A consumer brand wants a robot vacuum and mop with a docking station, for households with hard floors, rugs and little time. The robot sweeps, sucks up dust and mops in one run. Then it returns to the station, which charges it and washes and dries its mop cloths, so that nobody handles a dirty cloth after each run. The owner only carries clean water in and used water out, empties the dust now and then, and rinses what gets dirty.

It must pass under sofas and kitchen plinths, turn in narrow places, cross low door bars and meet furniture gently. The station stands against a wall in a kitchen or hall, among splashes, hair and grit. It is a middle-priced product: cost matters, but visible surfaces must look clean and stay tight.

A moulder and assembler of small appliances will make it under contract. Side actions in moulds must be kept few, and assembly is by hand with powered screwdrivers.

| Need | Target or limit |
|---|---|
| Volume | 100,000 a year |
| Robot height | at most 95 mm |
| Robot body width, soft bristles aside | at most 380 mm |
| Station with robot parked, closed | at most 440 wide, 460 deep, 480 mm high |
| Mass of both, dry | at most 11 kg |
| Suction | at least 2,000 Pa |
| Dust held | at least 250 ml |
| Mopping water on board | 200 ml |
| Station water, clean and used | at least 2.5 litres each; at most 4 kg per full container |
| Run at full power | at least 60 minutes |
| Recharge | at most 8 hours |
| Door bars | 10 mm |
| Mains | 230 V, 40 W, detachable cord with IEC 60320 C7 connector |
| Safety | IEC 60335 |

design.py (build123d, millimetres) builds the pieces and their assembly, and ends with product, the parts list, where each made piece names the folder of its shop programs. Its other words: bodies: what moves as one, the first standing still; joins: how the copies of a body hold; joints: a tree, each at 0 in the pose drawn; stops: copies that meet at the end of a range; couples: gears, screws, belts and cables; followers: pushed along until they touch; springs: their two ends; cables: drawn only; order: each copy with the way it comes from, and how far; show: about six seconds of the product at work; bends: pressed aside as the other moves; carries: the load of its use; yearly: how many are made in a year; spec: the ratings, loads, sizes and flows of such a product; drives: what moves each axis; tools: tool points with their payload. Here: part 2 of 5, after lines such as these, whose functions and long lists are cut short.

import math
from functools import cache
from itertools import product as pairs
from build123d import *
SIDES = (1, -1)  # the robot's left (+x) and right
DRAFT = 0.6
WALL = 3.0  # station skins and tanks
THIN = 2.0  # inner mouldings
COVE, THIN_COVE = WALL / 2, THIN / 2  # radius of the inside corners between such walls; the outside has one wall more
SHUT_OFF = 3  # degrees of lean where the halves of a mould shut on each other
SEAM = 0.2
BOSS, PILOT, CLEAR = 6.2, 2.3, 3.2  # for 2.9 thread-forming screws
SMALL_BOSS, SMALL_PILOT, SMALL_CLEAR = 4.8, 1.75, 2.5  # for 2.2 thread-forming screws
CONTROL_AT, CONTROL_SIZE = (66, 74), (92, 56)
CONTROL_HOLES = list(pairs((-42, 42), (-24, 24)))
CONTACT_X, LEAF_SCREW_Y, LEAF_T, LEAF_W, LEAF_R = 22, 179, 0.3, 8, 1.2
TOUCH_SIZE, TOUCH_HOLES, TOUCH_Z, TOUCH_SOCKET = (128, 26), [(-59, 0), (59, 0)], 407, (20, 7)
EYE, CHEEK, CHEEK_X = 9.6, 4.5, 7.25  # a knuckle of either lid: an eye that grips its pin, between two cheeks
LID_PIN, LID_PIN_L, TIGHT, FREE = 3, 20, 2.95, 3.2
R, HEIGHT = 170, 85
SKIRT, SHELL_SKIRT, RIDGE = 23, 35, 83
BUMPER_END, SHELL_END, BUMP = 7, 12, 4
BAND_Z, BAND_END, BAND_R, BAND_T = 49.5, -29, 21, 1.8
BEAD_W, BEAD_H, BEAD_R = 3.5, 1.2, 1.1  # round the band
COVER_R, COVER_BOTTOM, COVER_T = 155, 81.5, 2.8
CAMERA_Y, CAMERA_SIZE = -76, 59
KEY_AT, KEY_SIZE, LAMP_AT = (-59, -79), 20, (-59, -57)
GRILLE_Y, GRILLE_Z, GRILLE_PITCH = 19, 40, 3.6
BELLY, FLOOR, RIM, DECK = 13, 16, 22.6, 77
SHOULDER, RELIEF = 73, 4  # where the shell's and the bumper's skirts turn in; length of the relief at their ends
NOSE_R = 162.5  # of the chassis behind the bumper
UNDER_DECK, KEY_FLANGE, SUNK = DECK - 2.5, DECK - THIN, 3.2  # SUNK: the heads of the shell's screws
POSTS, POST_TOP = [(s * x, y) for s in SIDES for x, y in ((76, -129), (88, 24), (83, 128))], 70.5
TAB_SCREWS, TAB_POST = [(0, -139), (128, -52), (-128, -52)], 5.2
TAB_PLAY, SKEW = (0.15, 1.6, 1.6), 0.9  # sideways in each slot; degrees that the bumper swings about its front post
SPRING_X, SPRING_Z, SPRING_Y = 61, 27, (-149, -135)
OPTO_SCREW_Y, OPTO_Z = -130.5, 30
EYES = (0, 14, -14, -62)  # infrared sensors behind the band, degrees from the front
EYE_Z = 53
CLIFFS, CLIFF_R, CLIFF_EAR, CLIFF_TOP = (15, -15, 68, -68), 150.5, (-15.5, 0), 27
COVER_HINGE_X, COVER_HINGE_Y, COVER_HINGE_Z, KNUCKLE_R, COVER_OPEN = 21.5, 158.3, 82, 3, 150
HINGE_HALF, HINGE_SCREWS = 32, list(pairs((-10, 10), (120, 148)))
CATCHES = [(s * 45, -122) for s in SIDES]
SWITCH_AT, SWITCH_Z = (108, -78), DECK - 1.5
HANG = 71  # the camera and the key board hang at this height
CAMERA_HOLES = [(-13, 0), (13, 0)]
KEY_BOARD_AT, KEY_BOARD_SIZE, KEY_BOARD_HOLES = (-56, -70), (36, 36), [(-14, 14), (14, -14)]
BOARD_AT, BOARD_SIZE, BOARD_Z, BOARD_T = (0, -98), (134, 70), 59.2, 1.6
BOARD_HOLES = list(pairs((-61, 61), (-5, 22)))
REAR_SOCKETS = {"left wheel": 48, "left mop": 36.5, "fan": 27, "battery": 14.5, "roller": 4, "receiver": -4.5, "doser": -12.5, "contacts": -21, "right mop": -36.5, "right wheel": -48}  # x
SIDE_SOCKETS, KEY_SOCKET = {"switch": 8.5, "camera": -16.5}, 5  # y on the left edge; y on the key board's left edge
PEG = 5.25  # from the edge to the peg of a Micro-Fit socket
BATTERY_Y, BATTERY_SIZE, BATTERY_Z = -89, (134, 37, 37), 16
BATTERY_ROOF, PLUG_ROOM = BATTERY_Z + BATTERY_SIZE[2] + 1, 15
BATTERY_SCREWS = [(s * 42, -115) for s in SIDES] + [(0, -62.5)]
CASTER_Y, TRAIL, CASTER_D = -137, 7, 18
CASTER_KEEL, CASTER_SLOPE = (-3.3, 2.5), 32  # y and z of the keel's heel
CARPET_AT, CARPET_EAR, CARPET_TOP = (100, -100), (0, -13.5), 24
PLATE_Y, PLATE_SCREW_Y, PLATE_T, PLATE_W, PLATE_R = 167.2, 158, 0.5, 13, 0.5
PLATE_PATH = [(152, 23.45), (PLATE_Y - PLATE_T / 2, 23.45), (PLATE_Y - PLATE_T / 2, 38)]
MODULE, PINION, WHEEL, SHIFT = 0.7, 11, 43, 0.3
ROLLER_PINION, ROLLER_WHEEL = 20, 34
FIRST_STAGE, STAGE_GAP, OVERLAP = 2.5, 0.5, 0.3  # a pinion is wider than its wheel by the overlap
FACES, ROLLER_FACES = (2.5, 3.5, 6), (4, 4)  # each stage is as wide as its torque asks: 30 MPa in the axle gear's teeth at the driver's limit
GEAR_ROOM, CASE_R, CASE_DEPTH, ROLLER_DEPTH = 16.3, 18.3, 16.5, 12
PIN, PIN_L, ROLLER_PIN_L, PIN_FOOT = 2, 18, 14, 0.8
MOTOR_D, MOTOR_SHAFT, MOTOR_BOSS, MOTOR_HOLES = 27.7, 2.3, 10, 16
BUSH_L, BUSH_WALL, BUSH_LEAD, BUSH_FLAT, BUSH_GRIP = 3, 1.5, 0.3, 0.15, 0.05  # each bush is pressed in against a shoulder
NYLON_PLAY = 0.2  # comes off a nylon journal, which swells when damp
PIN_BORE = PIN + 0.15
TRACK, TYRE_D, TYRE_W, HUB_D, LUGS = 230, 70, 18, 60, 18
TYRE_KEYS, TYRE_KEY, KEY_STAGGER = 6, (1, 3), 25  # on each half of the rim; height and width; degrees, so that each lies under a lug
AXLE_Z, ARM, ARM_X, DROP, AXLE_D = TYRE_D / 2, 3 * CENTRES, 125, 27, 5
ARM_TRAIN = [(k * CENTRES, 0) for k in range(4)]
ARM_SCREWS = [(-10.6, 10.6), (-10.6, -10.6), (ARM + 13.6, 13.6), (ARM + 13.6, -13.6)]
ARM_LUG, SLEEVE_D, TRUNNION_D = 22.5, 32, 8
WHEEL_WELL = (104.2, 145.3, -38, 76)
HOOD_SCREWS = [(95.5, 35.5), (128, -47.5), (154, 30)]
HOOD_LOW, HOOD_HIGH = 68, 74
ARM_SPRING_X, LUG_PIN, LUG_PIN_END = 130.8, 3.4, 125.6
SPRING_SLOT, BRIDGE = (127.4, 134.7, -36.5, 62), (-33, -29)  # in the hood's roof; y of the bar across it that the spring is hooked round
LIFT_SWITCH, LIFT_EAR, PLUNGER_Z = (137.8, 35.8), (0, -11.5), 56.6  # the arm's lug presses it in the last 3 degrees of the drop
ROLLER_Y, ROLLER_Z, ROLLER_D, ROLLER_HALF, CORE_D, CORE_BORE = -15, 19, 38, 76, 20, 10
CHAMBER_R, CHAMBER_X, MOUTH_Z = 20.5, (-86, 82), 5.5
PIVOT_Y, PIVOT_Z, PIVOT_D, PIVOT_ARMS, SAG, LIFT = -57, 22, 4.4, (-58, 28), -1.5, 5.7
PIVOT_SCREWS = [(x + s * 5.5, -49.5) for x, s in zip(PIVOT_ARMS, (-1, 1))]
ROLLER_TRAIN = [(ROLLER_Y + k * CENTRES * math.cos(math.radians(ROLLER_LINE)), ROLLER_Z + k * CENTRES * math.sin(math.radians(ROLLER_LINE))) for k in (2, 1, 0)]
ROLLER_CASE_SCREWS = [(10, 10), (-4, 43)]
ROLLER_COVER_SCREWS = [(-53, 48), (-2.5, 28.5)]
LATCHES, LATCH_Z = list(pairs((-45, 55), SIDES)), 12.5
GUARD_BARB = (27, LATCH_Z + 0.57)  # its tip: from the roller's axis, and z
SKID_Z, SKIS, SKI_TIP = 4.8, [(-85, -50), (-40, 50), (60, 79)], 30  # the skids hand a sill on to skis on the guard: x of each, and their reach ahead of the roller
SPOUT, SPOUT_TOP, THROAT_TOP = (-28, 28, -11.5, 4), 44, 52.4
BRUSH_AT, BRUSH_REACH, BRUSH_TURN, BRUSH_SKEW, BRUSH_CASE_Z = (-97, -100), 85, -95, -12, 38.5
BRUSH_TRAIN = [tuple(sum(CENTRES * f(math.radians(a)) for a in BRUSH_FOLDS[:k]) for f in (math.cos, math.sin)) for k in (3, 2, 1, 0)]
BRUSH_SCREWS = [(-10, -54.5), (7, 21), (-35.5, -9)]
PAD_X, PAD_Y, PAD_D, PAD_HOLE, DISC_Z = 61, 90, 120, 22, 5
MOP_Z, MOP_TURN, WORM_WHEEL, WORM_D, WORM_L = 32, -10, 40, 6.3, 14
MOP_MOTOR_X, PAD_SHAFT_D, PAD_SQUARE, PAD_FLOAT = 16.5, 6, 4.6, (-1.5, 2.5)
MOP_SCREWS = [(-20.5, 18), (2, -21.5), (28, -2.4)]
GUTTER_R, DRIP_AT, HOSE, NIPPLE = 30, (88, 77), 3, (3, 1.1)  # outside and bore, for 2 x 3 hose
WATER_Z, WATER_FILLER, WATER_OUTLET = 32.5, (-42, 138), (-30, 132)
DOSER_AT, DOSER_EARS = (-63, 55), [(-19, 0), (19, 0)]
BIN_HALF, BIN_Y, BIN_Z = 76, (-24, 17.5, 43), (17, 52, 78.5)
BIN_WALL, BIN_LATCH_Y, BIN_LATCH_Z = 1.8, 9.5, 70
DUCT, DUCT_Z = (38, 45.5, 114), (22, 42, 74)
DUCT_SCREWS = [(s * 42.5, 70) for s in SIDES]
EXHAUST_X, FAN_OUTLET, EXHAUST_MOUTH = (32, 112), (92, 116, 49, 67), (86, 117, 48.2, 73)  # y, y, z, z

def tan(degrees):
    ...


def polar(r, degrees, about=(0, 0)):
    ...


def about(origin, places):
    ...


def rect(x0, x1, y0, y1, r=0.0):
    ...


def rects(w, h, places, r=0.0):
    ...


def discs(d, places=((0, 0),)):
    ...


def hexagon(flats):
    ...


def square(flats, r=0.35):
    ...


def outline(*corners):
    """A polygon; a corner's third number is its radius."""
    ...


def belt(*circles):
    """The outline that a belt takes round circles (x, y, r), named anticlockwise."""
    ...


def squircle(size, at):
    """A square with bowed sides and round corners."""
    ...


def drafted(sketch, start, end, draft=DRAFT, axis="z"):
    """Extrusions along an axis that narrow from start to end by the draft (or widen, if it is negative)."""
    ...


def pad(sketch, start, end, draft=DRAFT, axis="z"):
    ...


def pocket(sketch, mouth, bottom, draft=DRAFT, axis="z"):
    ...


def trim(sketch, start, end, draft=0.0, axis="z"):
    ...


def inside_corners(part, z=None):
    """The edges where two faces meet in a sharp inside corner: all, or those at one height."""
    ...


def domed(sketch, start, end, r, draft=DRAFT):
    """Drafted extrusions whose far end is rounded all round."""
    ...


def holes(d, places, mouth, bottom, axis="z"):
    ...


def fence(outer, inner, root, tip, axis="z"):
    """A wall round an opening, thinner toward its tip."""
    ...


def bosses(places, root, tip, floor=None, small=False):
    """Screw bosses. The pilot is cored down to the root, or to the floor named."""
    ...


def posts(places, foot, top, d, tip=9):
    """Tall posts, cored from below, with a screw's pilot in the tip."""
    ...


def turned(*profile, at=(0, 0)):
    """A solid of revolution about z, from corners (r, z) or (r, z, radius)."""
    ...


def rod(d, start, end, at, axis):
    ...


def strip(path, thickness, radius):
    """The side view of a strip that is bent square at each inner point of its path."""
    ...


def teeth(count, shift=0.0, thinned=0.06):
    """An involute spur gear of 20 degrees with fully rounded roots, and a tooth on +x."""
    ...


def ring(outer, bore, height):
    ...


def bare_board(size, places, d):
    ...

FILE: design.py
def make_control_board():
    return bare_board(CONTROL_SIZE, CONTROL_HOLES, 3.2)


def make_touch_board():
    return bare_board(TOUCH_SIZE, TOUCH_HOLES, 2.7)


# The robot's body


def facing(degrees):
    """Turns what is drawn at the robot's front round its centre, toward +x."""
    return Rot(0, 0, degrees)


def sided(side, places):
    return [(side * x, y) for x, y in places]


def both(places):
    return [p for s in SIDES for p in sided(s, places)]


def on(place, points):
    """Where points in a unit's plan lie in the robot's."""
    return [tuple((place * Pos(x, y)).position)[:2] for x, y in points]


def mop_place(side):
    return Pos(side * PAD_X, PAD_Y, MOP_Z) * Rot(0, 0, side * MOP_TURN)


BRUSH_PLACE = Pos(*BRUSH_AT, BRUSH_CASE_Z) * Rot(0, 0, BRUSH_SKEW) * Rot(180, 0, 0)
BRUSH_FOOT = BRUSH_CASE_Z - CASE_DEPTH - THIN
MOP_BOSSES = [p for s in SIDES for p in on(mop_place(s), sided(s, MOP_SCREWS))]
CHAMBER_OUT = CHAMBER_R + THIN
CLIFF_SIZE = (20, 9)
CLIFF_PLACES = [facing(a) * Pos(0, -CLIFF_R) * Rot(0, 0, 0 if a > 0 else 180) for a in CLIFFS]
CLIFF_SCREWS = [p for place in CLIFF_PLACES for p in on(place, [CLIFF_EAR])]
LIFT_SCREWS = both(about(LIFT_SWITCH, [LIFT_EAR]))


def wheel_well(side, inset=0.0):
    x0, x1, y0, y1 = WHEEL_WELL
    return rect(side * (x0 + inset), side * (x1 - inset), y0 + inset, y1 - inset, 4.5 - inset)


def cradles(side, play=0.0):
    """The bores in which a wheel arm's sleeve and trunnion turn."""
    return [rod(d + 0.4 + play, side * x0, side * x1, (ARM, AXLE_Z), "x") for d, x0, x1 in ((SLEEVE_D, 99, 106), (TRUNNION_D, 143, 150))]


def duct_plan(inset=0.0):
    half, front, back = DUCT
    return outline((inset - half, front + inset), (half - inset, front + inset), (half - inset, back - inset, 30 - inset), (inset - half, back - inset, 30 - inset))


def battery_bay(inset=0.0):
    x, y = BATTERY_SIZE[0] / 2 + 1.5 - inset, BATTERY_SIZE[1] / 2 + 1.2 - inset
    return rect(-x, x + PLUG_ROOM, BATTERY_Y - y, BATTERY_Y + y, 3 - inset)


def chassis_walls():
    caster = [(0, CASTER_Y)]
    with BuildPart() as p:
        pad(discs(2 * R), BELLY + 1, FLOOR, 0)
        pad([wheel_well(s, -2.5) for s in SIDES], BELLY + 1, AXLE_Z)
        add(domed(battery_bay(-2.1), BELLY + 1, BATTERY_ROOF + THIN, THIN_COVE + THIN, 0.75))
        fence(duct_plan(), duct_plan(THIN), FLOOR, DUCT_Z[0])
        add(domed(discs(47, caster), BELLY + 1, 33, THIN_COVE + THIN))
        pad(discs(9, caster), 33, 42, 1)
        pad(rects(1.8, 30, pairs((-55, 55), [137])), FLOOR, WATER_Z)
        fillet(inside_corners(p.part, FLOOR) + inside_corners(p.part, 33), THIN_COVE)
        front_wall = turned((159.7, FLOOR), (162.3, FLOOR), (161.7, 72), (160.3, 72))
        add([front_wall & drafted(rect(s * 92, s * 200, front, 17), BELLY, top)[0] for s in SIDES for front, top in ((-200, 44), (-18, 73))])
        add([facing(a) * s for a in CLIFFS for s in drafted(rects(CLIFF_SIZE[0] + 3.4, CLIFF_SIZE[1] + 3.4, [(0, -CLIFF_R)], 2.5), BELLY + 1, CLIFF_TOP)])
        pad(rects(1.6, 20, pairs((-60, -20, 20, 60), [30])), FLOOR, BIN_Z[0], 0)
        for x in (-60, 60):  # lugs that hold the bin against its gasket
            pad(outline((15.7, FLOOR), (18.05, FLOOR), (18, 22), (16.6, 26), (15.8, 26)), x - 4, x + 4, 0, "x")
        pad(rects(1.6, 5, [(x, PIVOT_Y + 9) for x in PIVOT_ARMS]), FLOOR, PIVOT_Z + 11.5 * tan(SAG))  # off the floor, the roller frame's arms rest on these
        pad(rects(1.8, 9, [(x + s * dx, PIVOT_Y) for x, s in zip(PIVOT_ARMS, (-1, 1)) for dx in (2.5, 6.5)]), FLOOR, PIVOT_Z + 2.4)
        for x in (SPRING_X, -SPRING_X):  # troughs for the bumper's springs
            fence(rect(x - 4.4, x + 4.4, SPRING_Y[0] + 2, SPRING_Y[1] + 1.6), rect(x - 2.8, x + 2.8, SPRING_Y[0], SPRING_Y[1]), FLOOR, OPTO_Z)
            pad(rect(x - 0.7, x + 0.7, SPRING_Y[0] + 5, SPRING_Y[1] + 1), FLOOR, SPRING_Z - 2.6)
            pad(rect(x - 2.2, x + 2.2, SPRING_Y[1] + 1, OPTO_SCREW_Y), FLOOR, OPTO_Z)  # a web to the sensor's boss
        pad([rect(s * 69.2, s * 70.8, -147.1, -137) for s in SIDES], FLOOR, OPTO_Z)  # the bumper's stops
        add(turned((0, BELLY + 0.5), (156, BELLY + 0.5), (R - 1.6, RIM - 1), (R - 1.6, 100), (0, 100)), mode=Mode.INTERSECT)
    return p.part


def bumper_way(inset=0.0):
    """The chassis keeps out of this, so that a wall meets only the bumper over its whole stroke."""
    return drafted(rect(-200, 200, -200, SHELL_END + inset), BELLY, RIM)[0].cut(*drafted(discs(2 * (NOSE_R - inset)), RIM, BELLY))


def make_chassis():
    caster = [(0, CASTER_Y)]
    with BuildPart() as room:
        add(turned((0, FLOOR), (157, FLOOR, 4), (R - 3.4, 21.3), (R - 3.2, RIM), (0, RIM)))
        add(bumper_way(2.2), mode=Mode.SUBTRACT)
        fillet(room.edges(Select.NEW).sort_by(SortBy.LENGTH)[-1], THIN)  # the foot of the front wall
    with BuildPart() as p:
        add(turned((0, BELLY), (157, BELLY, 6), (R - 1.2, 20.5, 2), (R - 1, RIM), (0, RIM)))
        add([room.part, bumper_way()], mode=Mode.SUBTRACT)
        add(turned((R - 3.2, RIM), (R - 1, RIM), (R - 1.15, SHELL_SKIRT), (R - 3.05, SHELL_SKIRT)) & drafted(rect(-200, 200, SHELL_END, 200), RIM, 40)[0])
        add(chassis_walls())
        # bosses
        bosses(both(HOOD_SCREWS), FLOOR - 0.4, AXLE_Z)
        bosses(MOP_BOSSES, FLOOR, MOP_Z - THIN)
        posts(POSTS, BELLY, POST_TOP, 12.4)
        fillet([e for e in inside_corners(p.part, FLOOR) if e.is_closed and e.radius > BOSS / 2], THIN_COVE)  # the roots of these tall ones
        bosses(on(BRUSH_PLACE, BRUSH_SCREWS), FLOOR - 0.4, BRUSH_FOOT, BELLY + 1)
        bosses(DUCT_SCREWS + about(DOSER_AT, DOSER_EARS), FLOOR, DUCT_Z[0], BELLY + 1.2)
        bosses(PIVOT_SCREWS, FLOOR, PIVOT_Z + 2.4)
        bosses([(s * SPRING_X, OPTO_SCREW_Y) for s in SIDES], FLOOR, OPTO_Z, small=True)
        bosses([(s * CONTACT_X, PLATE_SCREW_Y) for s in SIDES] + [(0, PLATE_SCREW_Y - 4)], FLOOR, PLATE_PATH[0][1] - PLATE_T / 2, FLOOR + 0.2, small=True)
        bosses(about(BOARD_AT, BOARD_HOLES), BATTERY_ROOF + THIN, BOARD_Z, BATTERY_ROOF, small=True)
        pad(discs(BOSS, BATTERY_SCREWS), FLOOR, 22)
        pad(discs(HOSE + 2.4, both([DRIP_AT])), FLOOR, 18)
        pad(discs(NIPPLE[0], both([DRIP_AT])), 18, 23)
        fence(discs(19.4, [CARPET_AT]), discs(16.4, [CARPET_AT]), FLOOR, CARPET_TOP)
        bosses(about(CARPET_AT, [CARPET_EAR]), FLOOR, CARPET_TOP, small=True)
        bosses(CLIFF_SCREWS, FLOOR, CLIFF_TOP, small=True)
        # pockets from below, and openings
        add(domed(battery_bay(), BELLY, BATTERY_ROOF, THIN_COVE, 0.75), mode=Mode.SUBTRACT)
        end = BATTERY_SIZE[0] / 2 + 0.3
        pad([rect(end, end + 1.8, BATTERY_Y + s * 11, BATTERY_Y + s * 20) for s in SIDES], BATTERY_ROOF, BATTERY_Z, 0.55)  # the pack's plug lies beyond these
        pocket(rects(8, 14, [(end + 9.7, BATTERY_Y + 4)], 3), BATTERY_ROOF + THIN, BATTERY_ROOF, 0)
        pocket(discs(PILOT, BATTERY_SCREWS), BELLY, 22, 0.55)
        add(domed(discs(42.8, caster), BELLY, 31, THIN_COVE), mode=Mode.SUBTRACT)
        holes(4.2, caster, 31, 42)
        for s in SIDES:
            pocket(wheel_well(s), 18, BELLY, -DRAFT)
            pocket(wheel_well(s), 18, AXLE_Z, -DRAFT)
            add(cradles(s), mode=Mode.SUBTRACT)
        pocket(rect(CHAMBER_X[0] - 4, 99.5, ROLLER_Y - 30, ROLLER_Y + 30.5, 2), BELLY, FLOOR, 0)
        for x, _ in PIVOT_SCREWS:
            add(rod(PIVOT_D + 0.3, x - 5, x + 5, (PIVOT_Y, PIVOT_Z), "x"), mode=Mode.SUBTRACT)
            pocket(rects(10, PIVOT_D + 0.3, [(x, PIVOT_Y)]), PIVOT_Z, PIVOT_Z + 2.4, 0)
        add([facing(a) * s for a in CLIFFS for s in drafted(rects(*CLIFF_SIZE, [(0, -CLIFF_R)], 1), CLIFF_TOP, FLOOR) + drafted(rects(16, 6, [(0, -CLIFF_R)], 1), BELLY, FLOOR, 0)], mode=Mode.SUBTRACT)
        pocket(rects(PLATE_W + 1, 12, [(s * CONTACT_X, R - 2) for s in SIDES]) + rects(15, 12, [(0, R - 2)]), SHELL_SKIRT, RIM)
        holes(27, [BRUSH_AT], BELLY, FLOOR)
        holes(20, both([(PAD_X, PAD_Y)]), BELLY, FLOOR)
        holes(13, [CARPET_AT], BELLY, FLOOR)
        holes(2.4, both([DRIP_AT]), BELLY, 16.8)
        holes(NIPPLE[1], both([DRIP_AT]), 16.8, 23)
    return p.part


def make_battery_cover():
    with BuildPart() as p:
        pad(rect(-72, 72 + PLUG_ROOM, BATTERY_Y - 22.5, ROLLER_Y - 31, 6), BELLY - THIN, BELLY, 0)
        pad(rects(12, 10, BATTERY_SCREWS[:2], 4), BELLY - THIN, BELLY, 0)
        skid = outline((BATTERY_Y, BELLY - 1), (BATTERY_Y, BELLY - THIN), (ROLLER_Y - 35, SKID_Z), (ROLLER_Y - 32, SKID_Z), (ROLLER_Y - 31.9, BELLY - 1))  # leads a threshold under the roller
        add([drafted(skid, x - 2, x + 2, 0, "x")[0] & drafted(rect(x - 0.9, x + 0.9, -100, 0), BELLY, 0)[0] for x in (-50, -18, 18, 50)])
        pad(rects(1.4, 34, pairs(range(-50, 51, 25), [BATTERY_Y])), BELLY, BATTERY_Z, 0)
        holes(CLEAR, BATTERY_SCREWS, BELLY - THIN, BELLY)
    return p.part


def make_battery_pad():  # foam, squeezed from 1.5
    with BuildPart() as p:
        pad(rects(100, 14, [(0, -3)], 2), 0, 1.5, 0)
    return p.part


def flank(bottom):
    """The robot's side and shoulder, as corners (r, z), up and in to the trough round the lid."""
    return [(R - (bottom - SKIRT) / 92, bottom), (R - 0.55, 73.5, 14), (R - 5.2, RIDGE, 2.2), (R - 9.6, RIDGE, 1)]


def shell_room():
    return turned((0, 0), (R - 2.6, 0), (R - 3.3, SHOULDER, 12), (R - 6.6, RIDGE - 2.2), (R - 8.4, RIDGE - 2.2), (R - 11.6, UNDER_DECK), (0, UNDER_DECK))


def end_relief(r, bottom, y0, y1):
    """From inside, a skirt's ends grow thinner toward its lower edge, so that the core leans where it shuts on the cavity"""
    cone = turned((0, bottom), (r + (SHOULDER - bottom) * tan(SHUT_OFF), bottom), (r, SHOULDER), (r - 1, SHOULDER + 1), (0, SHOULDER + 1))
    return cone & drafted(rect(-200, 200, y0, y1), bottom, RIDGE)[0]


def shell_relief():
    return end_relief(R - 3.3, SHELL_SKIRT - 1, -200, SHELL_END + RELIEF)


def shell_vents():
    """The speaker's holes behind the bumper."""
    spots = [(GRILLE_Y + GRILLE_PITCH * (i + j % 2 / 2), GRILLE_Z + GRILLE_PITCH * 0.87 * j) for i in range(8) for j in range(9)]
    slots = rects(2.6, 20, pairs([EXHAUST_MOUTH[0] + 4.4 * k for k in range(8)], [57]))
    return drafted(discs(1.8, spots), 159, R + 1, 0, "x") + drafted(slots, 115, 150, 0, "x")


def shell_notches():
    """For the contacts."""
    return drafted(rects(PLATE_W + 1, 12, [(s * CONTACT_X, R - 2) for s in SIDES]), SHELL_SKIRT, PLATE_PATH[2][1] + 0.4, SHUT_OFF)


def bin_plan(inset=0.0, front=BIN_Y[0]):
    return rect(inset - BIN_HALF, BIN_HALF - inset, front + inset, BIN_Y[2] - inset, 7 - inset)


def make_top_shell():
    with BuildPart() as p:
        add(turned((0, SHELL_SKIRT), *flank(SHELL_SKIRT), (R - 13, DECK), (0, DECK)))
        add(shell_room(), mode=Mode.SUBTRACT)
        trim(rect(-200, 200, SHELL_END, 200), SHELL_SKIRT, 100, DRAFT)
        add(shell_relief(), mode=Mode.SUBTRACT)
        pad(discs(2 * COVER_R), UNDER_DECK, DECK, 0)
        # all under the lid
        pad(discs(9.6, POSTS[:2] + POSTS[3:5]), UNDER_DECK, POST_TOP)
        pad(discs(9.6, POSTS[2::3]), UNDER_DECK, POST_TOP + THIN, 0)
        holes(6.2, POSTS, DECK, DECK - SUNK)
        holes(CLEAR, POSTS, DECK, POST_TOP)
        fence(bin_plan(-2.3), bin_plan(-0.5), UNDER_DECK, 66)
        pocket(bin_plan(-0.4), DECK, UNDER_DECK, 0)
        pocket(rect(-40, 40, BIN_Y[2], BIN_Y[2] + 4), 65, UNDER_DECK, 0.55)
        pocket(rect(-38, 38, BIN_Y[2], DUCT[1] + 1.9), DECK, UNDER_DECK, 0)
        pocket([rect(s * BIN_HALF, s * (BIN_HALF + 4.4), BIN_LATCH_Y - 6.8, BIN_LATCH_Y + 6.8) for s in SIDES], 65, DECK, 0.55)
        pad(discs(TAB_POST, TAB_SCREWS), DECK, DECK + 2.4, 0)
        pad(discs(TAB_POST, TAB_SCREWS), UNDER_DECK, UNDER_DECK - 2.5, 0)
        pocket(discs(SMALL_PILOT, TAB_SCREWS), DECK + 2.4, UNDER_DECK - 2.5, 0.55)
        bosses(about((0, CAMERA_Y), CAMERA_HOLES) + about(KEY_BOARD_AT, KEY_BOARD_HOLES), UNDER_DECK, HANG, DECK, small=True)
        holes(14, [(0, CAMERA_Y)], DECK, UNDER_DECK)
        fence(squircle(CAMERA_SIZE - 4.4, (0, CAMERA_Y)), squircle(CAMERA_SIZE - 7.4, (0, CAMERA_Y)), DECK, DECK + 1.5)
        pocket(squircle(KEY_SIZE + 0.5, KEY_AT), DECK, UNDER_DECK, 0)
        pocket(squircle(KEY_SIZE + 3.8, KEY_AT), UNDER_DECK, KEY_FLANGE + 0.4, 0)
        holes(3.15, [LAMP_AT], DECK, UNDER_DECK)
        pad(rects(26, 20, [SWITCH_AT], 2.5), UNDER_DECK, SWITCH_Z - THIN, 0)
        pocket(rects(22, 16, [SWITCH_AT], 0.5), DECK, SWITCH_Z, 0)
        pocket(rects(18.92, 12.62, [SWITCH_AT]), DECK, SWITCH_Z - THIN, 0)
        holes(21, [WATER_FILLER], DECK, UNDER_DECK)
        add(drafted(rect(-HINGE_HALF - 2.4, HINGE_HALF + 2.4, 140, R), UNDER_DECK, RIDGE, 0)[0] & turned((150, 70), (R - 2.4, 70), (R - 2.6, 77), (R - 6, RIDGE - 1), (R - 9.6, RIDGE - 1), (R - 12.6, DECK - 1), (150, DECK - 1)))
        pocket(rect(-HINGE_HALF - 0.2, HINGE_HALF + 0.2, 140, R + 1), RIDGE + 1, DECK)  # the hinge block's bed
        holes(SMALL_CLEAR, HINGE_SCREWS, DECK, UNDER_DECK)
        holes(4.8, HINGE_SCREWS, UNDER_DECK, DECK - 1.9)
        fence(discs(8.6, CATCHES), discs(6.1, CATCHES), DECK, HEIGHT - COVER_T - 2.5)
        holes(6.1, CATCHES, DECK, DECK - 1)
        add(shell_vents() + shell_notches(), mode=Mode.SUBTRACT)
    return p.part


def band_outline(inset=0.0):  # widens toward the front, for the draft of the slide that forms its bed
    """Seen from the side."""
    return belt((BAND_END, BAND_Z, BAND_R - inset), (BAND_END - 180, BAND_Z, BAND_R - inset + 180 * tan(0.55)))


def side_cone(inset):
    """The robot's flank, carried on up and down."""
    return turned((0, SKIRT - 10.1), (R + 0.11 - inset, SKIRT - 10.1), (R - 0.66 - inset, RIDGE + 0.6), (0, RIDGE + 0.6))


def bumper_room():
    return turned((0, 0), (R - 2.95, 0), (R - 3.7, SHOULDER, 10), (R - 6.8, RIDGE - 2.2), (R - 8.4, RIDGE - 2.2), (R - 10.4, DECK + SEAM), (0, DECK + SEAM))


def bumper_relief():
    return end_relief(R - 3.7, SKIRT - 1, BUMPER_END - RELIEF, 200)


def band_bed():
    """What the bumper's slide forms: the band's bed, and the sensors' windows in it."""
    bed = drafted(band_outline(), -200, 200, 0, "x")[0].cut(side_cone(BAND_T))
    eyes = [drafted(rects(w, 7, [(x, EYE_Z)]), y - 8, y + 8, 1, "y")[0] for a in EYES for x, y in [polar(R - 2.5, a - 90)] for w in [10 * math.cos(math.radians(a))]]
    return [bed, *eyes]


def band_bead():
    """A raised frame, which keeps the band off what the robot bumps into."""
    with BuildPart() as p:
        add(side_cone(-BEAD_H))
        add(side_cone(WALL), mode=Mode.SUBTRACT)
        trim(band_outline(-BEAD_W), -200, 200, 0, "x")
        pocket(band_outline(), -200, 200, 0, "x")
        fillet(p.faces().filter_by(GeomType.CONE).sort_by(SortBy.AREA)[-1].edges(), BEAD_R)
    return p.part


def make_bumper():
    with BuildPart() as p:
        add(turned((150, SKIRT), *flank(SKIRT), (R - 11.8, DECK + 2.2), (150, DECK + 2.2)))
        add(band_bead())
        add(bumper_room(), mode=Mode.SUBTRACT)
        trim(rect(-200, 200, -200, BUMPER_END), SKIRT, 100, DRAFT)
        add([*band_bed(), bumper_relief()], mode=Mode.SUBTRACT)
        # three tabs float on the deck, so that a push on the flank swings that side back; two ribs bear on the springs, and break the sensors' beams after 1.5 of the 4 mm
        pad([rect(-16, 16, -153, TAB_SCREWS[0][1] + 7, 3)] + [rect(x - s * 9, s * 145, y - 11, y + 7, 3) for s, (x, y) in zip(SIDES, TAB_SCREWS[1:])], DECK + SEAM, DECK + 2.2, 0)
        r = TAB_POST / 2
        pocket([rect(x - r - play, x + r + play, y - r - BUMP - 0.45, y + r, r) for (x, y), play in zip(TAB_SCREWS, TAB_PLAY)], DECK, DECK + 3, 0)
        ribs = drafted([rect(s * SPRING_X - 1.15, s * SPRING_X + 1.15, -160, SPRING_Y[0] + 0.5) for s in SIDES], RIDGE - 1, SKIRT, 0.55)
        add([rib & Pos(0, -0.5, 0.3) * bumper_room() for rib in ribs])
    return p.part


def make_band():
    with BuildPart() as p:
        add(side_cone(0))
        add(side_cone(BAND_T), mode=Mode.SUBTRACT)
        trim(band_outline(0.15), -200, 200, 0, "x")
    return p.part


def make_top_lid():
    with BuildPart() as p:
        add(turned((0, HEIGHT), (COVER_R - 0.2, HEIGHT, 1.5), (COVER_R, COVER_BOTTOM), (COVER_R - 1.8, COVER_BOTTOM), (COVER_R - 1.9, HEIGHT - COVER_T), (0, HEIGHT - COVER_T)))
        pocket([squircle(CAMERA_SIZE + 1.4, (0, CAMERA_Y)), squircle(KEY_SIZE + 1.2, KEY_AT)], HEIGHT, COVER_BOTTOM, 0)
        holes(1.8, [LAMP_AT], HEIGHT, COVER_BOTTOM)
        # hinge eyes with their ribs, ribs that hold the bin down, and magnet cups
        eye = belt((COVER_R - 6, HEIGHT - 1.5, 1.5), (COVER_HINGE_Y, COVER_HINGE_Z, KNUCKLE_R))
        rib = outline((70, HEIGHT - 1), (70, HEIGHT - COVER_T), (140, DECK + 2.5), (COVER_HINGE_Y, DECK + 2.5), (COVER_HINGE_Y, HEIGHT - 1))
        for x in (COVER_HINGE_X, -COVER_HINGE_X):
            pad(eye, x - EYE / 2, x + EYE / 2, 0, "x")
            for dx in (-3.8, 0, 3.8):
                pad(rib, x + dx - 0.9, x + dx + 0.9, 0, "x")
        holes(TIGHT, [(COVER_HINGE_Y, COVER_HINGE_Z)], -HINGE_HALF, HINGE_HALF, "x")
        pad(rects(1.6, 40, pairs((-20, 20), [BIN_LATCH_Y])), HEIGHT - COVER_T, BIN_Z[2] + 2.1, 0)
        fence(discs(8.6, CATCHES), discs(6.1, CATCHES), HEIGHT - COVER_T, HEIGHT - COVER_T - 2.5)
    return p.part

def make_hinge_block():  # fills a gap in the shell's shoulder; the open lid lies on its bed
    axis, floor = (COVER_HINGE_Y, COVER_HINGE_Z), COVER_HINGE_Z - KNUCKLE_R - 0.2
    touch = polar(KNUCKLE_R, 90 - COVER_OPEN, axis)
    bed = lambda z: (touch[0] + (z - touch[1]) / tan(180 - COVER_OPEN), z)
    with BuildPart() as p:
        pad(outline((151, DECK), (R, DECK), (R, RIDGE + 1), bed(RIDGE + 1), bed(floor), (151, floor)), -HINGE_HALF + 0.1, HINGE_HALF - 0.1, 0, "x")
        add(turned((0, SHELL_SKIRT), *flank(SHELL_SKIRT)[:3], (0, RIDGE)), mode=Mode.INTERSECT)
        pad(rect(-28, 28, 115, 154, 4), DECK, DECK + 2.2, 0)
        pad([rect(x - 0.9, x + 0.9, 122, 154) for x in (-10, -3.5, 3.5, 10)], DECK + 2.2, DECK + 4.2, 0)
        bosses(HINGE_SCREWS, DECK + 2.2, DECK + 4.9, DECK, small=True)
        cheek = outline((axis[0] - 7, DECK + 1), (axis[0] + KNUCKLE_R, DECK + 1), (axis[0] + KNUCKLE_R, axis[1]), (axis[0] - KNUCKLE_R, axis[1]), (axis[0] - KNUCKLE_R - 0.3, DECK + 3.8), (axis[0] - 7, DECK + 2.2))
        for x in (s * COVER_HINGE_X + k * CHEEK_X for s, k in pairs(SIDES, SIDES)):
            pad([cheek, *discs(2 * KNUCKLE_R, [axis])], x - CHEEK / 2, x + CHEEK / 2, 0, "x")
        holes(FREE, [axis], -HINGE_HALF, HINGE_HALF, "x")
    return p.part


def make_camera_bezel():
    with BuildPart() as p:
        pad(squircle(CAMERA_SIZE, (0, 0)), DECK, HEIGHT - 0.1)
        add(domed(squircle(CAMERA_SIZE - 4.2, (0, 0)), DECK, HEIGHT - 3.2, THIN_COVE), mode=Mode.SUBTRACT)
        pocket(squircle(CAMERA_SIZE - 4.6, (0, 0)), HEIGHT, HEIGHT - 1.4, 0)
        pocket(discs(15), HEIGHT - 1.4, HEIGHT - 3.2, 45)
    return p.part


def make_camera_window():
    with BuildPart() as p:
        pad(squircle(CAMERA_SIZE - 4.8, (0, 0)), 0, 1.2, 0)
    return p.part


def make_start_key():
    with BuildPart() as p:
        pad(squircle(KEY_SIZE, (0, 0)), KEY_FLANGE - 1.2, HEIGHT - 0.1)
        pad(squircle(KEY_SIZE + 3, (0, 0)), KEY_FLANGE - 1.2, KEY_FLANGE, 0)  # 0.4 short of the deck, so that the switch is never held down
        pocket(squircle(KEY_SIZE - 3, (0, 0)), KEY_FLANGE - 1.2, HEIGHT - 1.7)
        pad(discs(2.6), HEIGHT - 1.7, HANG + 2.5)
    return p.part


def make_light_guide():
    with BuildPart() as p:
        add(turned((0, HANG + 1.8), (2.2, HANG + 1.8), (2.2, UNDER_DECK), (1.5, UNDER_DECK), (1.5, DECK), (1.3, DECK + 1), (1.1, HEIGHT - COVER_T - 0.3), (0, HEIGHT - COVER_T - 0.3)))
    return p.part


def make_contact_plate():
    with BuildPart() as p:
        pad(strip(PLATE_PATH, PLATE_T, PLATE_R), -PLATE_W / 2, PLATE_W / 2, 0, "x")
        holes(SMALL_CLEAR, [(0, PLATE_SCREW_Y)], RIM, RIM + 3)
    return p.part


def make_main_board():
    with BuildPart() as p:
        add(bare_board(BOARD_SIZE, BOARD_HOLES, 2.7))
        holes(3, [(REAR_SOCKETS["battery"], BOARD_SIZE[1] / 2 - PEG), (BOARD_SIZE[0] / 2 - PEG, SIDE_SOCKETS["switch"])], 0, BOARD_T)
    return p.part


def make_key_board():
    return bare_board(KEY_BOARD_SIZE, KEY_BOARD_HOLES, 2.7)


# Gears and their cases. A case is drawn with its motor under z = 0 and its stages stacked along +z.


def stage_z(k, faces=FACES):
    return FIRST_STAGE + sum(faces[:k]) + k * STAGE_GAP


def stage_top(k, faces=FACES):
    return stage_z(k, faces) + faces[k]


INNER_BUSH, OUTER_BUSH = stage_top(0) - BUSH_L, stage_top(2) + OVERLAP  # where the bushes of an output shaft begin
ROLLER_BUSHES = THIN - BUSH_L, stage_top(1, ROLLER_FACES) + OVERLAP


def gear_wheel(count, shift, z, face, hub, thinned=0.06):
    """A toothed rim on a web, cored from both sides."""
    pad(teeth(count, shift, thinned), z, z + face, 0)
    rim = MODULE * (count - 2.5 + 2 * shift) - 3.6
    for side, depth in ((z, 1), (z + face, -1)):
        add(ring(rim, hub, face / 2 - 0.9).moved(Pos(0, 0, side + min(depth, 0) * (face / 2 - 0.9))), mode=Mode.SUBTRACT)


def make_pinion():
    with BuildPart() as p:
        pad(teeth(PINION, SHIFT), 0, ROLLER_FACES[0] + OVERLAP, 0)
        holes(MOTOR_SHAFT - 0.08, [(0, 0)], 0, ROLLER_FACES[0] + OVERLAP)
    return p.part


def step_gear(count, shift, face, next_face):
    top = face + STAGE_GAP + next_face + OVERLAP
    with BuildPart() as p:
        gear_wheel(WHEEL, -SHIFT, 0, face, MODULE * (count + 2.6))
        pad(teeth(count, shift), face, top, 0)
        if count > PINION:
            add([Pos(0, 0, z) * ring(9, 5, 2.5) for z in (0, top - 2.5)], mode=Mode.SUBTRACT)
        holes(PIN_BORE, [(0, 0)], 0, top)
    return p.part


def make_step_gear():
    return step_gear(PINION, SHIFT, *FACES[:2])


def make_second_step_gear():
    return step_gear(PINION, SHIFT, *FACES[1:])


def make_roller_step_gear():
    return step_gear(ROLLER_PINION, 0, *ROLLER_FACES)


def make_axle_gear():
    with BuildPart() as p:
        gear_wheel(WHEEL, -SHIFT, 0, FACES[2], 10)
        holes(AXLE_D - 0.08, [(0, 0)], 0, FACES[2])
    return p.part


def make_roller_gear():  # its square drives the roller, and is tapered so that the roller swings out
    journal = discs(AXLE_D - NYLON_PLAY)
    with BuildPart() as p:
        gear_wheel(ROLLER_WHEEL, 0, stage_z(1, ROLLER_FACES), ROLLER_FACES[1], 7)
        pad(discs(6.2), stage_z(1, ROLLER_FACES), THIN + 0.2)
        pad(journal, THIN + 0.2, -2.5)
        add(drafted(square(3.7), -2.5, -8.5, 2)[0] & drafted(journal, THIN + 0.2, -8.5)[0])
        pad(journal, stage_top(1, ROLLER_FACES), ROLLER_DEPTH + THIN)
        pocket(discs(2.2), ROLLER_DEPTH + THIN, 0, 1)
    return p.part


def make_brush_gear():  # its square drives the side brush
    with BuildPart() as p:
        gear_wheel(WHEEL, -SHIFT, stage_z(2), FACES[2], 9)
        pad(discs(PAD_SHAFT_D - NYLON_PLAY), stage_top(2), 27, 0.55)
        pad(square(4.3, 0.7), 27, 30, 0)
        holes(PIN_BORE, [(0, 0)], stage_z(2), 19)
        pocket(discs(SMALL_PILOT), 30, 21, 0.55)
    return p.part


def motor_holes(train):
    """A motor's screws stand across the line to its first gear."""
    (x0, y0), (x1, y1) = train[:2]
    return [polar(s * MOTOR_HOLES / 2, math.degrees(math.atan2(y1 - y0, x1 - x0)) + 90, (x0, y0)) for s in SIDES]


def gear_seats(train, pins):
    """In a case's floor: the motor's holes, and a blind seat for each gear's pin, which the cover shuts in."""
    for k, at in enumerate(train[1 : pins + 1]):
        pad(discs(5, [at]), THIN, stage_z(k) - 0.2)
    holes(PIN + 0.02, train[1 : pins + 1], PIN_FOOT, CASE_DEPTH)
    holes(MOTOR_BOSS + 0.1, train[:1], 0, THIN)
    holes(2.7, motor_holes(train), 0, THIN)


def cover_seats(train, depth, length, faces=FACES):
    """In a cover: a blind seat for the pin of each step gear."""
    for k, at in enumerate(train[1:-1]):
        pad(discs(5, [at]), depth, stage_top(k + 1, faces) + OVERLAP + 0.2)
    pad(discs(5, train[1:-1]), depth + THIN, PIN_FOOT + length + 1, 0)
    holes(PIN + 0.02, train[1:-1], 0, PIN_FOOT + length + 0.1)


def seat_d(bore):
    return bore + 2 * BUSH_WALL - BUSH_GRIP


def bush_seat(bore, places, mouth, beyond=1.2):
    """In a cover: open toward the gear, with a shoulder behind it."""
    holes(seat_d(bore), places, mouth, mouth + BUSH_L)
    holes(bore + beyond, places, mouth, mouth + 10)


def bush(bore):  # each chamfer ends in a flat, so that the punch has no feather edge
    inside, r = bore / 2 + 0.03, bore / 2 + BUSH_WALL
    end = (inside, 0), (r - BUSH_FLAT - BUSH_LEAD, 0), (r - BUSH_FLAT, BUSH_LEAD), (r, BUSH_LEAD)
    with BuildPart() as p:
        add(turned(*end, *[(x, BUSH_L - z) for x, z in end[::-1]]))
    return p.part


def make_axle_bush():
    return bush(AXLE_D)


def make_shaft_bush():
    return bush(PAD_SHAFT_D)


def make_worm_bush():
    return bush(MOTOR_SHAFT)


# Wheels


def arm_plan(r):
    return belt((0, 0, r), (ARM, 0, r))


def arm_case(side):
    with BuildPart() as p:
        pad(arm_plan(CASE_R), CASE_DEPTH, 0)
        pad(discs(SMALL_BOSS + 0.4, ARM_SCREWS[2:]), CASE_DEPTH, 9)
        pad(rect(-1.7, 1.7, -side * 17, -side * (ARM_LUG + 3)), CASE_DEPTH, 10)  # the lug: a stop, and the spring's pin
        pad(discs(LUG_PIN, [(0, -side * ARM_LUG)]), 10, LUG_PIN_END - ARM_X)
        add(domed(arm_plan(GEAR_ROOM), CASE_DEPTH, THIN, THIN_COVE), mode=Mode.SUBTRACT)
        bosses(ARM_SCREWS[:2], THIN, CASE_DEPTH, small=True)
        pocket(discs(SMALL_PILOT, ARM_SCREWS[2:]), CASE_DEPTH, 9, 0.55)
        pad(discs(SLEEVE_D + 2.6), 0, WHEEL_WELL[0] + 0.4 - ARM_X, 1)
        pad(discs(SLEEVE_D), WHEEL_WELL[0] + 0.4 - ARM_X, 101 - ARM_X, 1)
        pocket(discs(MOTOR_D + 0.2), 0, 101 - ARM_X, -DRAFT)
        pad(discs(11.6, ARM_TRAIN[3:]), THIN, INNER_BUSH + BUSH_L)
        holes(seat_d(AXLE_D), ARM_TRAIN[3:], INNER_BUSH + BUSH_L, INNER_BUSH)
        pocket(discs(AXLE_D + 1.2, ARM_TRAIN[3:]), 0, INNER_BUSH, 2)
        gear_seats(ARM_TRAIN, 2)
    return p.part


def make_left_arm():
    return arm_case(1)


def make_right_arm():
    return arm_case(-1)


def make_arm_cover():
    top = CASE_DEPTH + THIN
    with BuildPart() as p:
        pad([arm_plan(CASE_R), *discs(SMALL_BOSS + 0.4, ARM_SCREWS[2:])], CASE_DEPTH, top, 0)
        pad(discs(12, ARM_TRAIN[3:]), OUTER_BUSH, top + 1.3, 0)
        pad(discs(12), top, WHEEL_WELL[1] - 0.3 - ARM_X, 0)
        pad(discs(TRUNNION_D), top, 148 - ARM_X, 0.55)
        pocket(discs(4.4), CASE_DEPTH, 146.5 - ARM_X)
        bush_seat(AXLE_D, ARM_TRAIN[3:], OUTER_BUSH)
        holes(SMALL_CLEAR, ARM_SCREWS, CASE_DEPTH, top)
        pocket(discs(4.6, ARM_SCREWS[:2]) + discs(5.8, ARM_SCREWS[2:]), top, top - 0.8, 0)
        cover_seats(ARM_TRAIN, CASE_DEPTH, PIN_L)
    return p.part


COLLAR_ENDS = INNER_BUSH + BUSH_L + 0.2, stage_z(2)
AXLE_PROFILE = [(0, -16), (2, -16), (2.3, -15.6), (2.3, -2), (2.5, -1.5), (2.5, COLLAR_ENDS[0]), *((3.1, z) for z in COLLAR_ENDS), (2.5, COLLAR_ENDS[1]), (2.5, 18.4), (2.1, 18.8), (0, 18.8)]


def make_axle():  # knurled under the hub and under the gear
    with BuildPart() as p:
        add(turned(*AXLE_PROFILE))
    return p.part


def tyre_keys(length, draft):
    """Staggered on the two halves of the rim, they drive the tyre and keep it from walking off."""
    key = rect(HUB_D / 2 - 1.5, HUB_D / 2 + TYRE_KEY[0], -TYRE_KEY[1] / 2, TYRE_KEY[1] / 2)
    return [Rot(0, 0, 360 / TYRE_KEYS * k - s * KEY_STAGGER) * drafted(key, 0, s * length, draft)[0] for s in SIDES for k in range(TYRE_KEYS)]


def make_wheel_hub():
    with BuildPart() as p:
        add(turned((2.25, 0), (2.35, -8.6), (4.6, -8.6), (4.7, -1), (HUB_D / 2 - 1.9, -1), (HUB_D / 2 - 1.8, -8.6), (HUB_D / 2 - 0.1, -8.6), (HUB_D / 2, 0), (HUB_D / 2 - 0.1, 8.6), (HUB_D / 2 - 1.8, 8.6), (HUB_D / 2 - 1.9, 1), (4.7, 1), (4.6, 8), (2.34, 8)))
        fillet(inside_corners(p.part), THIN_COVE)
        add([Rot(0, 0, 60 * k) * drafted(rect(4, HUB_D / 2 - 1, -0.7, 0.7), 1, 6)[0] for k in range(6)])
        add(tyre_keys(8.6, DRAFT))
    return p.part


def make_tyre():
    with BuildPart() as p:
        edge = TYRE_D / 2 - 0.3
        add(turned((HUB_D / 2 - 0.65, -TYRE_W / 2), (edge, -TYRE_W / 2, 1), (TYRE_D / 2, 0), (edge, TYRE_W / 2, 1), (HUB_D / 2 - 0.65, TYRE_W / 2), (HUB_D / 2 - 0.75, 0)))
        grooves = [Rot(0, 0, 360 / LUGS * (k + s / 4)) * drafted(rect(TYRE_D / 2 - 2, TYRE_D, -2.2, 2.2), s * TYRE_W / 2, s * 0.8, 2)[0] for s in SIDES for k in range(LUGS)]
        add(grooves + tyre_keys(TYRE_W / 2, -DRAFT), mode=Mode.SUBTRACT)
    return p.part


ARM_STOP = polar(ARM_LUG + 3, 90 + DROP, (ARM, AXLE_Z))[0] - 1.6 * math.cos(math.radians(DROP))  # where the lug's tip ends up
PLUNGER_TIP = ARM_STOP + 1.2 - LIFT_SWITCH[1]


def wheel_hood(side):
    x0, x1, y0, y1 = WHEEL_WELL
    tall = lambda inset: rect(side * (x0 + inset), side * (ARM_X + 0.6 - inset), y0 + inset, -y0 - inset, 4.5 - inset)
    with BuildPart() as p:
        add(domed(wheel_well(side, -2.2), AXLE_Z, HOOD_LOW, THIN_COVE + THIN))
        add(domed(tall(-1.7), HOOD_LOW - 4, HOOD_HIGH, THIN_COVE + THIN))
        pad([belt((side * x, y, 3.5), (side * min(max(x, x0), x1), max(y, y0), 4)) for x, y in HOOD_SCREWS], AXLE_Z, AXLE_Z + THIN, 0)
        add(domed(wheel_well(side, -0.2), AXLE_Z, HOOD_LOW - THIN, THIN_COVE), mode=Mode.SUBTRACT)
        add(domed(tall(0.3), HOOD_LOW - 4, HOOD_HIGH - THIN, THIN_COVE), mode=Mode.SUBTRACT)
        holes(CLEAR, sided(side, HOOD_SCREWS), AXLE_Z, AXLE_Z + THIN)
        add(cradles(side), mode=Mode.SUBTRACT)
        left, right, front, back = SPRING_SLOT
        pocket([rect(side * left, side * right, *ends) for ends in ((front, BRIDGE[0]), (BRIDGE[1], back))], HOOD_LOW, HOOD_LOW - THIN, 0)
        pad(rect(side * (LUG_PIN_END - 1.9), side * (LUG_PIN_END - 0.3), ARM_STOP, ARM + 4), HOOD_LOW - THIN, AXLE_Z + CASE_R + 1)  # keeps the hook on the lug's pin
        pad(rect(side * 136, side * x1 + side, 0.5, 2.5), HOOD_LOW - THIN, AXLE_Z + CASE_R)  # the stop that carries the robot
        pad(rect(side * 139.2, side * x1 + side, ARM_STOP - 2.1, ARM_STOP), HOOD_LOW - THIN, 55.5)  # the stop of a dropped wheel
        pocket(rects(6.4, 11.4, sided(side, [LIFT_SWITCH])) + rects(3, 8, sided(side, about(LIFT_SWITCH, [(0, 5.6)]))), HOOD_LOW, HOOD_LOW - THIN, 0)
        bosses(sided(side, about(LIFT_SWITCH, [LIFT_EAR])), HOOD_LOW - THIN, HOOD_LOW - 7, HOOD_LOW, small=True)
    return p.part


def make_left_hood():
    return wheel_hood(1)


def make_right_hood():
    return wheel_hood(-1)


def caster_nose(inset=0.0):
    """Seen from the side: what is cut from the leading side of the caster, so that it rides up a sill."""
    rise = lambda y: (y, CASTER_KEEL[1] + inset / math.cos(math.radians(CASTER_SLOPE)) + (CASTER_KEEL[0] - y) * tan(CASTER_SLOPE))
    return outline(rise(-25), (-25, 0), (CASTER_KEEL[0], 0), rise(CASTER_KEEL[0]))


def caster_bowl(inset=0.0):
    return turned((0, 6 + inset), (20.1 - inset, 6 + inset, 13 - inset), (20.5 - inset, 29), (0, 29)).cut(*drafted(caster_nose(inset), -25, 25, 0, "x"))


def make_caster_fork():
    slot = lambda inset: rect(inset - 7.8, 7.8 - inset, TRAIL - 10.2 + inset, TRAIL + 10.2 - inset, 3 - inset)
    with BuildPart() as p:
        add(caster_bowl())
        add(caster_bowl(1.8), mode=Mode.SUBTRACT)
        pad(rect(-1.2, 1.2, -12, CASTER_KEEL[0]), 7, CASTER_KEEL[1])
        pocket(caster_nose(), -2, 2, 0, "x")
        add(drafted(slot(-1.8), 6, 22)[0] & caster_bowl(0.2))
        pad(discs(7.6), 22, 31)
        pocket(slot(0), 6, 20)
        holes(3.94, [(0, 0)], 31, 20)
        holes(FREE, [(TRAIL, CASTER_D / 2)], -20, 20, "x")
    return p.part


def make_caster_roller():
    with BuildPart() as p:
        half = [(TIGHT / 2, 7.3), (3.2, 7.3), (3.4, 1), (6.2, 1), (6.5, 7), (7.9, 7)]
        add(turned(*half, (CASTER_D / 2 + 0.24, 0, 20), *((r, -z) for r, z in half[::-1])))
    return p.part


SPINDLE_PROFILE = [(0, -20), (1.6, -20), (2, -19.5), (2, 0), (3.5, 0), (3.5, 1.2), (3.1, 1.6), (0, 1.6)]


def make_caster_spindle():
    with BuildPart() as p:
        add(turned(*SPINDLE_PROFILE))
    return p.part


# Roller


def chamber(r, x0, x1, cove=0.0):
    with BuildPart() as p:
        pad(belt((ROLLER_Y, ROLLER_Z, r), (ROLLER_Y, ROLLER_Z - 40, r + 40 * tan(1))), x0 - 1, x1 + 1, 0, "x")
        trim(rect(x0, x1, -60, 30), MOUTH_Z, 60, DRAFT)
        if cove:
            fillet([e for end in p.faces().sort_by(Axis.X)[:: len(p.faces()) - 1] for e in end.edges() if e.center().Z > MOUTH_Z + 1], cove)
    return p.part


def spout(inset=0.0):
    return rect(SPOUT[0] + inset, SPOUT[1] - inset, SPOUT[2] + inset, SPOUT[3] - inset, 5 - inset)


def frame_end_holes():
    return [rod(12, 78, 84, (ROLLER_Y, ROLLER_Z), "x")] + [drafted(discs(PILOT + 0.1, [at]), 84, 74, axis="x")[0] for at in ROLLER_CASE_SCREWS]


def under_arms(top=PIVOT_Z):
    """Under the pivot arms, where the mould's core rises; it leans, since the cavity shuts on it."""
    return drafted([rect(x - s * 3, x + s * 9.5, PIVOT_Y - 5, ROLLER_Y - 27.5) for x, s in zip(PIVOT_ARMS, (-1, 1))], MOUTH_Z, top, SHUT_OFF)


def make_roller_frame():
    x0, x1 = CHAMBER_X
    with BuildPart() as p:
        add(chamber(CHAMBER_OUT, x0 - 5, x1 + 5))
        pad(rect(x0 - 6, x1 + 6, ROLLER_Y - 28, ROLLER_Y + 28.5), MOUTH_Z, MOUTH_Z + THIN, 0)
        fillet(inside_corners(p.part), THIN_COVE)
        trim(rect(x0 - THIN, x1 + 1, -60, 30), MOUTH_Z, 60, DRAFT)
        pad([rect(x - 9, x + 9, ROLLER_Y + s * 26.4, ROLLER_Y + s * 28) for x, s in LATCHES], MOUTH_Z + 1, LATCH_Z)
        pad(spout(-1.6), SPOUT_TOP, 21, -DRAFT)
        for (y, z), foot in zip(ROLLER_CASE_SCREWS, (MOUTH_Z + 1, 36)):
            add(rod(5.8, 73, x1, (y, z), "x").fuse(*drafted(rect(73, x1 + 1, y - 2.9, y + 2.9), z, foot, -DRAFT)) & drafted(rect(72.9, 90, -50, 50), MOUTH_Z, 60, 1)[0])
        pad([rect(x - 1.5, x + 1.5, ROLLER_Y - 29, ROLLER_Y - 15) for x in PIVOT_ARMS], MOUTH_Z + 1, PIVOT_Z + 7)
        pad([rect(x - 1.3, x + 1.3, PIVOT_Y, ROLLER_Y - 27.5) for x in PIVOT_ARMS], PIVOT_Z, PIVOT_Z + 7)
        add(under_arms(), mode=Mode.SUBTRACT)
        add([rod(PIVOT_D, x - s * 1.3, x + s * 7.4, (PIVOT_Y, PIVOT_Z), "x") for x, s in zip(PIVOT_ARMS, (-1, 1))])
        add(chamber(CHAMBER_R, x0, x1 - THIN + 0.4, THIN_COVE), mode=Mode.SUBTRACT)
        pocket(spout(), SPOUT_TOP, 20, -DRAFT)
        add([s & chamber(CHAMBER_R + 1, x0 - 1, 0) for s in drafted([rect(x0 - 1, x0 + 6, ROLLER_Y + s * 6.1, ROLLER_Y + s * 7.5) for s in SIDES], MOUTH_Z, 42, -DRAFT)])  # the bearing cap's slot
        pad(rect(x0 - 1, x0 + 6, ROLLER_Y - 0.9, ROLLER_Y + 0.9), ROLLER_Z + CHAMBER_R + 0.5, ROLLER_Z + 5)
        pocket([rect(x - 4.5, x + 4.5, ROLLER_Y + s * 23.4, ROLLER_Y + s * 26.4) for x, s in LATCHES], MOUTH_Z, MOUTH_Z + THIN + THIN_COVE, 0)
        trim(rect(-100, x1, -100, 100), 0, 100)
        add(frame_end_holes(), mode=Mode.SUBTRACT)
    return p.part


def guard_lanes(profile):
    """At each latch, from corners (from the roller's axis, z). Their sides lean, since the mould shuts on them."""
    lane = lambda x: drafted(rect(x - 3.4, x + 3.4, -60, 30), MOUTH_Z - THIN, 20, SHUT_OFF)[0]
    return [drafted(outline(*((ROLLER_Y + s * y, z) for y, z in profile)), x - 5, x + 5, 0, "x")[0] & lane(x) for x, s in LATCHES]


def make_roller_guard():
    with BuildPart() as p:
        pad(rect(CHAMBER_X[0] - THIN, CHAMBER_X[1], ROLLER_Y - 26.2, ROLLER_Y + 26.2, 2), MOUTH_Z - THIN, MOUTH_Z, 0)
        pad(rects(14, 12, [(0, ROLLER_Y + 28)], 2), MOUTH_Z - THIN, MOUTH_Z, 0)  # to pull it off by; it meets the chassis when the roller is lifted
        ski = outline((ROLLER_Y - 26.2, MOUTH_Z - THIN), (ROLLER_Y - 26, MOUTH_Z), (ROLLER_Y - SKI_TIP, MOUTH_Z), (ROLLER_Y - SKI_TIP, MOUTH_Z - 0.5))
        for x0, x1 in SKIS:
            pad(ski, x0, x1, 0, "x")
        pocket(rect(-ROLLER_HALF - 3, ROLLER_HALF + 3, ROLLER_Y - 16, ROLLER_Y + 16, 3), MOUTH_Z - THIN, MOUTH_Z, 0)
        add(guard_lanes([(24.95, MOUTH_Z), (26.2, MOUTH_Z), (26.13, LATCH_Z - 0.3), GUARD_BARB, (GUARD_BARB[0], LATCH_Z + 0.9), (26, LATCH_Z + 2.8), (25.05, LATCH_Z + 2.8)]))  # hooks, ramped both ways
    return p.part


def make_pivot_cap():
    with BuildPart() as p:
        pad(rect(-3.3, 3.3, PIVOT_Y - PIVOT_SCREWS[0][1] - 4.5, 3.5, 1.5), 0, THIN, 0)
        holes(CLEAR, [(0, 0)], 0, THIN)
    return p.part


def make_throat():  # a collar on the spout, and a flared lip that suction draws against the bin, and that folds as the roller floats
    top, lean, reach = THROAT_TOP, 40, 9.5
    with BuildPart() as p:
        pad(spout(-2.9), SPOUT_TOP + 1, SPOUT_TOP - 2.5)
        pad(spout(-reach), top, SPOUT_TOP, lean)
        pocket(spout(1.2 - reach), top, SPOUT_TOP + 0.8, lean)
        pocket(spout(-0.2), SPOUT_TOP + 0.8, SPOUT_TOP, 0)
        pocket(spout(-1.4), SPOUT_TOP - 2.5, SPOUT_TOP, 0)
    return p.part


def roller_case_plan(inset=0.0):
    motor, middle, end = ROLLER_TRAIN
    return belt((*motor, CASE_R - 0.2 - inset), (*middle, CASE_R - inset), (*end, 15 - inset), (*middle, CASE_R - inset))


def make_roller_case():
    end = ROLLER_TRAIN[2:]
    with BuildPart() as p:
        pad(outline((-36, MOUTH_Z, 2), (14, MOUTH_Z, 3), (14, 22, 8), (0, 48, 4), (-36, 48, 2)), 0, THIN, 2)
        pad(roller_case_plan(-0.1), 0, ROLLER_DEPTH, 1)
        add(domed(roller_case_plan(1.8), ROLLER_DEPTH, THIN, THIN_COVE), mode=Mode.SUBTRACT)
        bosses(ROLLER_COVER_SCREWS, THIN, ROLLER_DEPTH, small=True)
        pad(discs(11.6, end), 0, -2, 0)
        holes(seat_d(AXLE_D), end, THIN, ROLLER_BUSHES[0])
        pocket(discs(AXLE_D + 1.2, end), -2, 0, 5)
        holes(CLEAR, ROLLER_CASE_SCREWS, 0, THIN)
        gear_seats(ROLLER_TRAIN, 1)
    return p.part


def make_roller_cover():
    with BuildPart() as p:
        pad([roller_case_plan(0.1), *discs(SMALL_BOSS + 0.4, ROLLER_COVER_SCREWS)], ROLLER_DEPTH, ROLLER_DEPTH + THIN, 0)
        pad(discs(11.6, ROLLER_TRAIN[2:]), ROLLER_BUSHES[1], ROLLER_DEPTH + 3.5, 0)
        bush_seat(AXLE_D, ROLLER_TRAIN[2:], ROLLER_BUSHES[1])
        holes(SMALL_CLEAR, ROLLER_COVER_SCREWS, 0, 20)
        cover_seats(ROLLER_TRAIN, ROLLER_DEPTH, ROLLER_PIN_L, ROLLER_FACES)
    return p.part


GROOVE = [(CORE_D / 2 + 0.5, -0.9), (8.6, -0.9), (8.6, -1.7), (7, -1.7), (7, 1.7), (8.6, 1.7), (8.6, 0.9), (CORE_D / 2 + 0.5, 0.9)]
BLADE = [(7.05, -1.65), (8.55, -1.65), (8.55, -0.85), (12, -0.85), (ROLLER_D / 2, -0.4), (ROLLER_D / 2, 0.4), (12, 0.85), (8.55, 0.85), (8.55, 1.65), (7.05, 1.65)]


def make_roller_core():  # an extrusion with six T-slots, and a hexagon bore that keys its plugs
    with BuildPart() as p:
        pad(discs(CORE_D), -ROLLER_HALF, ROLLER_HALF, 0)
        pocket(hexagon(CORE_BORE), -ROLLER_HALF, ROLLER_HALF, 0)
        add([Rot(0, 0, 60 * k) * drafted(outline(*GROOVE), -ROLLER_HALF, ROLLER_HALF, 0)[0] for k in range(6)], mode=Mode.SUBTRACT)
    return p.part


def make_roller_blade():
    with BuildPart() as p:
        pad(outline(*BLADE), -ROLLER_HALF, ROLLER_HALF, 0)
    return p.part


def roller_plug():
    return turned((0, 0), (11, 0), (11, 1.8), (4.5, 1.8), (4.5, 3.4), (0, 3.4)).fuse(*drafted(hexagon(CORE_BORE + 0.08), 0, -9))


def make_drive_plug():
    with BuildPart() as p:
        add(roller_plug())
        pocket(square(3.95), 3.4, -9, 0.55)
    return p.part


def make_idle_plug():
    with BuildPart() as p:
        add(roller_plug())
        holes(TIGHT, [(0, 0)], 3.4, -1)
        pocket(discs(6.4), -9, -1, 1)
    return p.part


def make_bearing_cap():
    with BuildPart() as p:
        pad(rect(-5.8, 5.8, MOUTH_Z - ROLLER_Z, 4.9, 1), 0, 5.6)
        pocket(rect(-4.2, 4.2, MOUTH_Z - ROLLER_Z + 1.6, -4, 1), 0, 4)
        holes(FREE, [(0, 0)], 0, 5.6)
    return p.part




def brush_plan(r):
    return belt(*((*BRUSH_TRAIN[k], r) for k in (0, 3, 2, 1)))


def brush_ears():
    return [belt((x, y, 3.6), (x + (cx - x) * 0.25, y + (cy - y) * 0.25, 3.7)) for x, y in BRUSH_SCREWS for cx, cy in [BRUSH_TRAIN[2]]]


def make_brush_case():
    with BuildPart() as p:
        pad(brush_plan(CASE_R), CASE_DEPTH, 0)
        pad(brush_ears(), CASE_DEPTH, CASE_DEPTH - THIN, 0)
        add(domed(brush_plan(GEAR_ROOM), CASE_DEPTH, THIN, THIN_COVE), mode=Mode.SUBTRACT)
        holes(CLEAR, BRUSH_SCREWS, CASE_DEPTH, CASE_DEPTH - THIN)
        gear_seats(BRUSH_TRAIN, 3)
    return p.part


def make_brush_cover():
    with BuildPart() as p:
        pad([brush_plan(CASE_R), *brush_ears()], CASE_DEPTH, CASE_DEPTH + THIN, 0)
        pad(discs(12.6), OUTER_BUSH, CASE_DEPTH + 3.6, 0)
        pad(discs(9.8), CASE_DEPTH, 25)
        fence(discs(26.4), discs(23.4), CASE_DEPTH + THIN, BRUSH_CASE_Z - BELLY)
        fillet(inside_corners(p.part, CASE_DEPTH + THIN), 0.75)
        bush_seat(PAD_SHAFT_D, [(0, 0)], OUTER_BUSH, 0.2)
        holes(CLEAR, BRUSH_SCREWS, 0, 20)
        cover_seats(BRUSH_TRAIN, CASE_DEPTH, PIN_L)
    return p.part
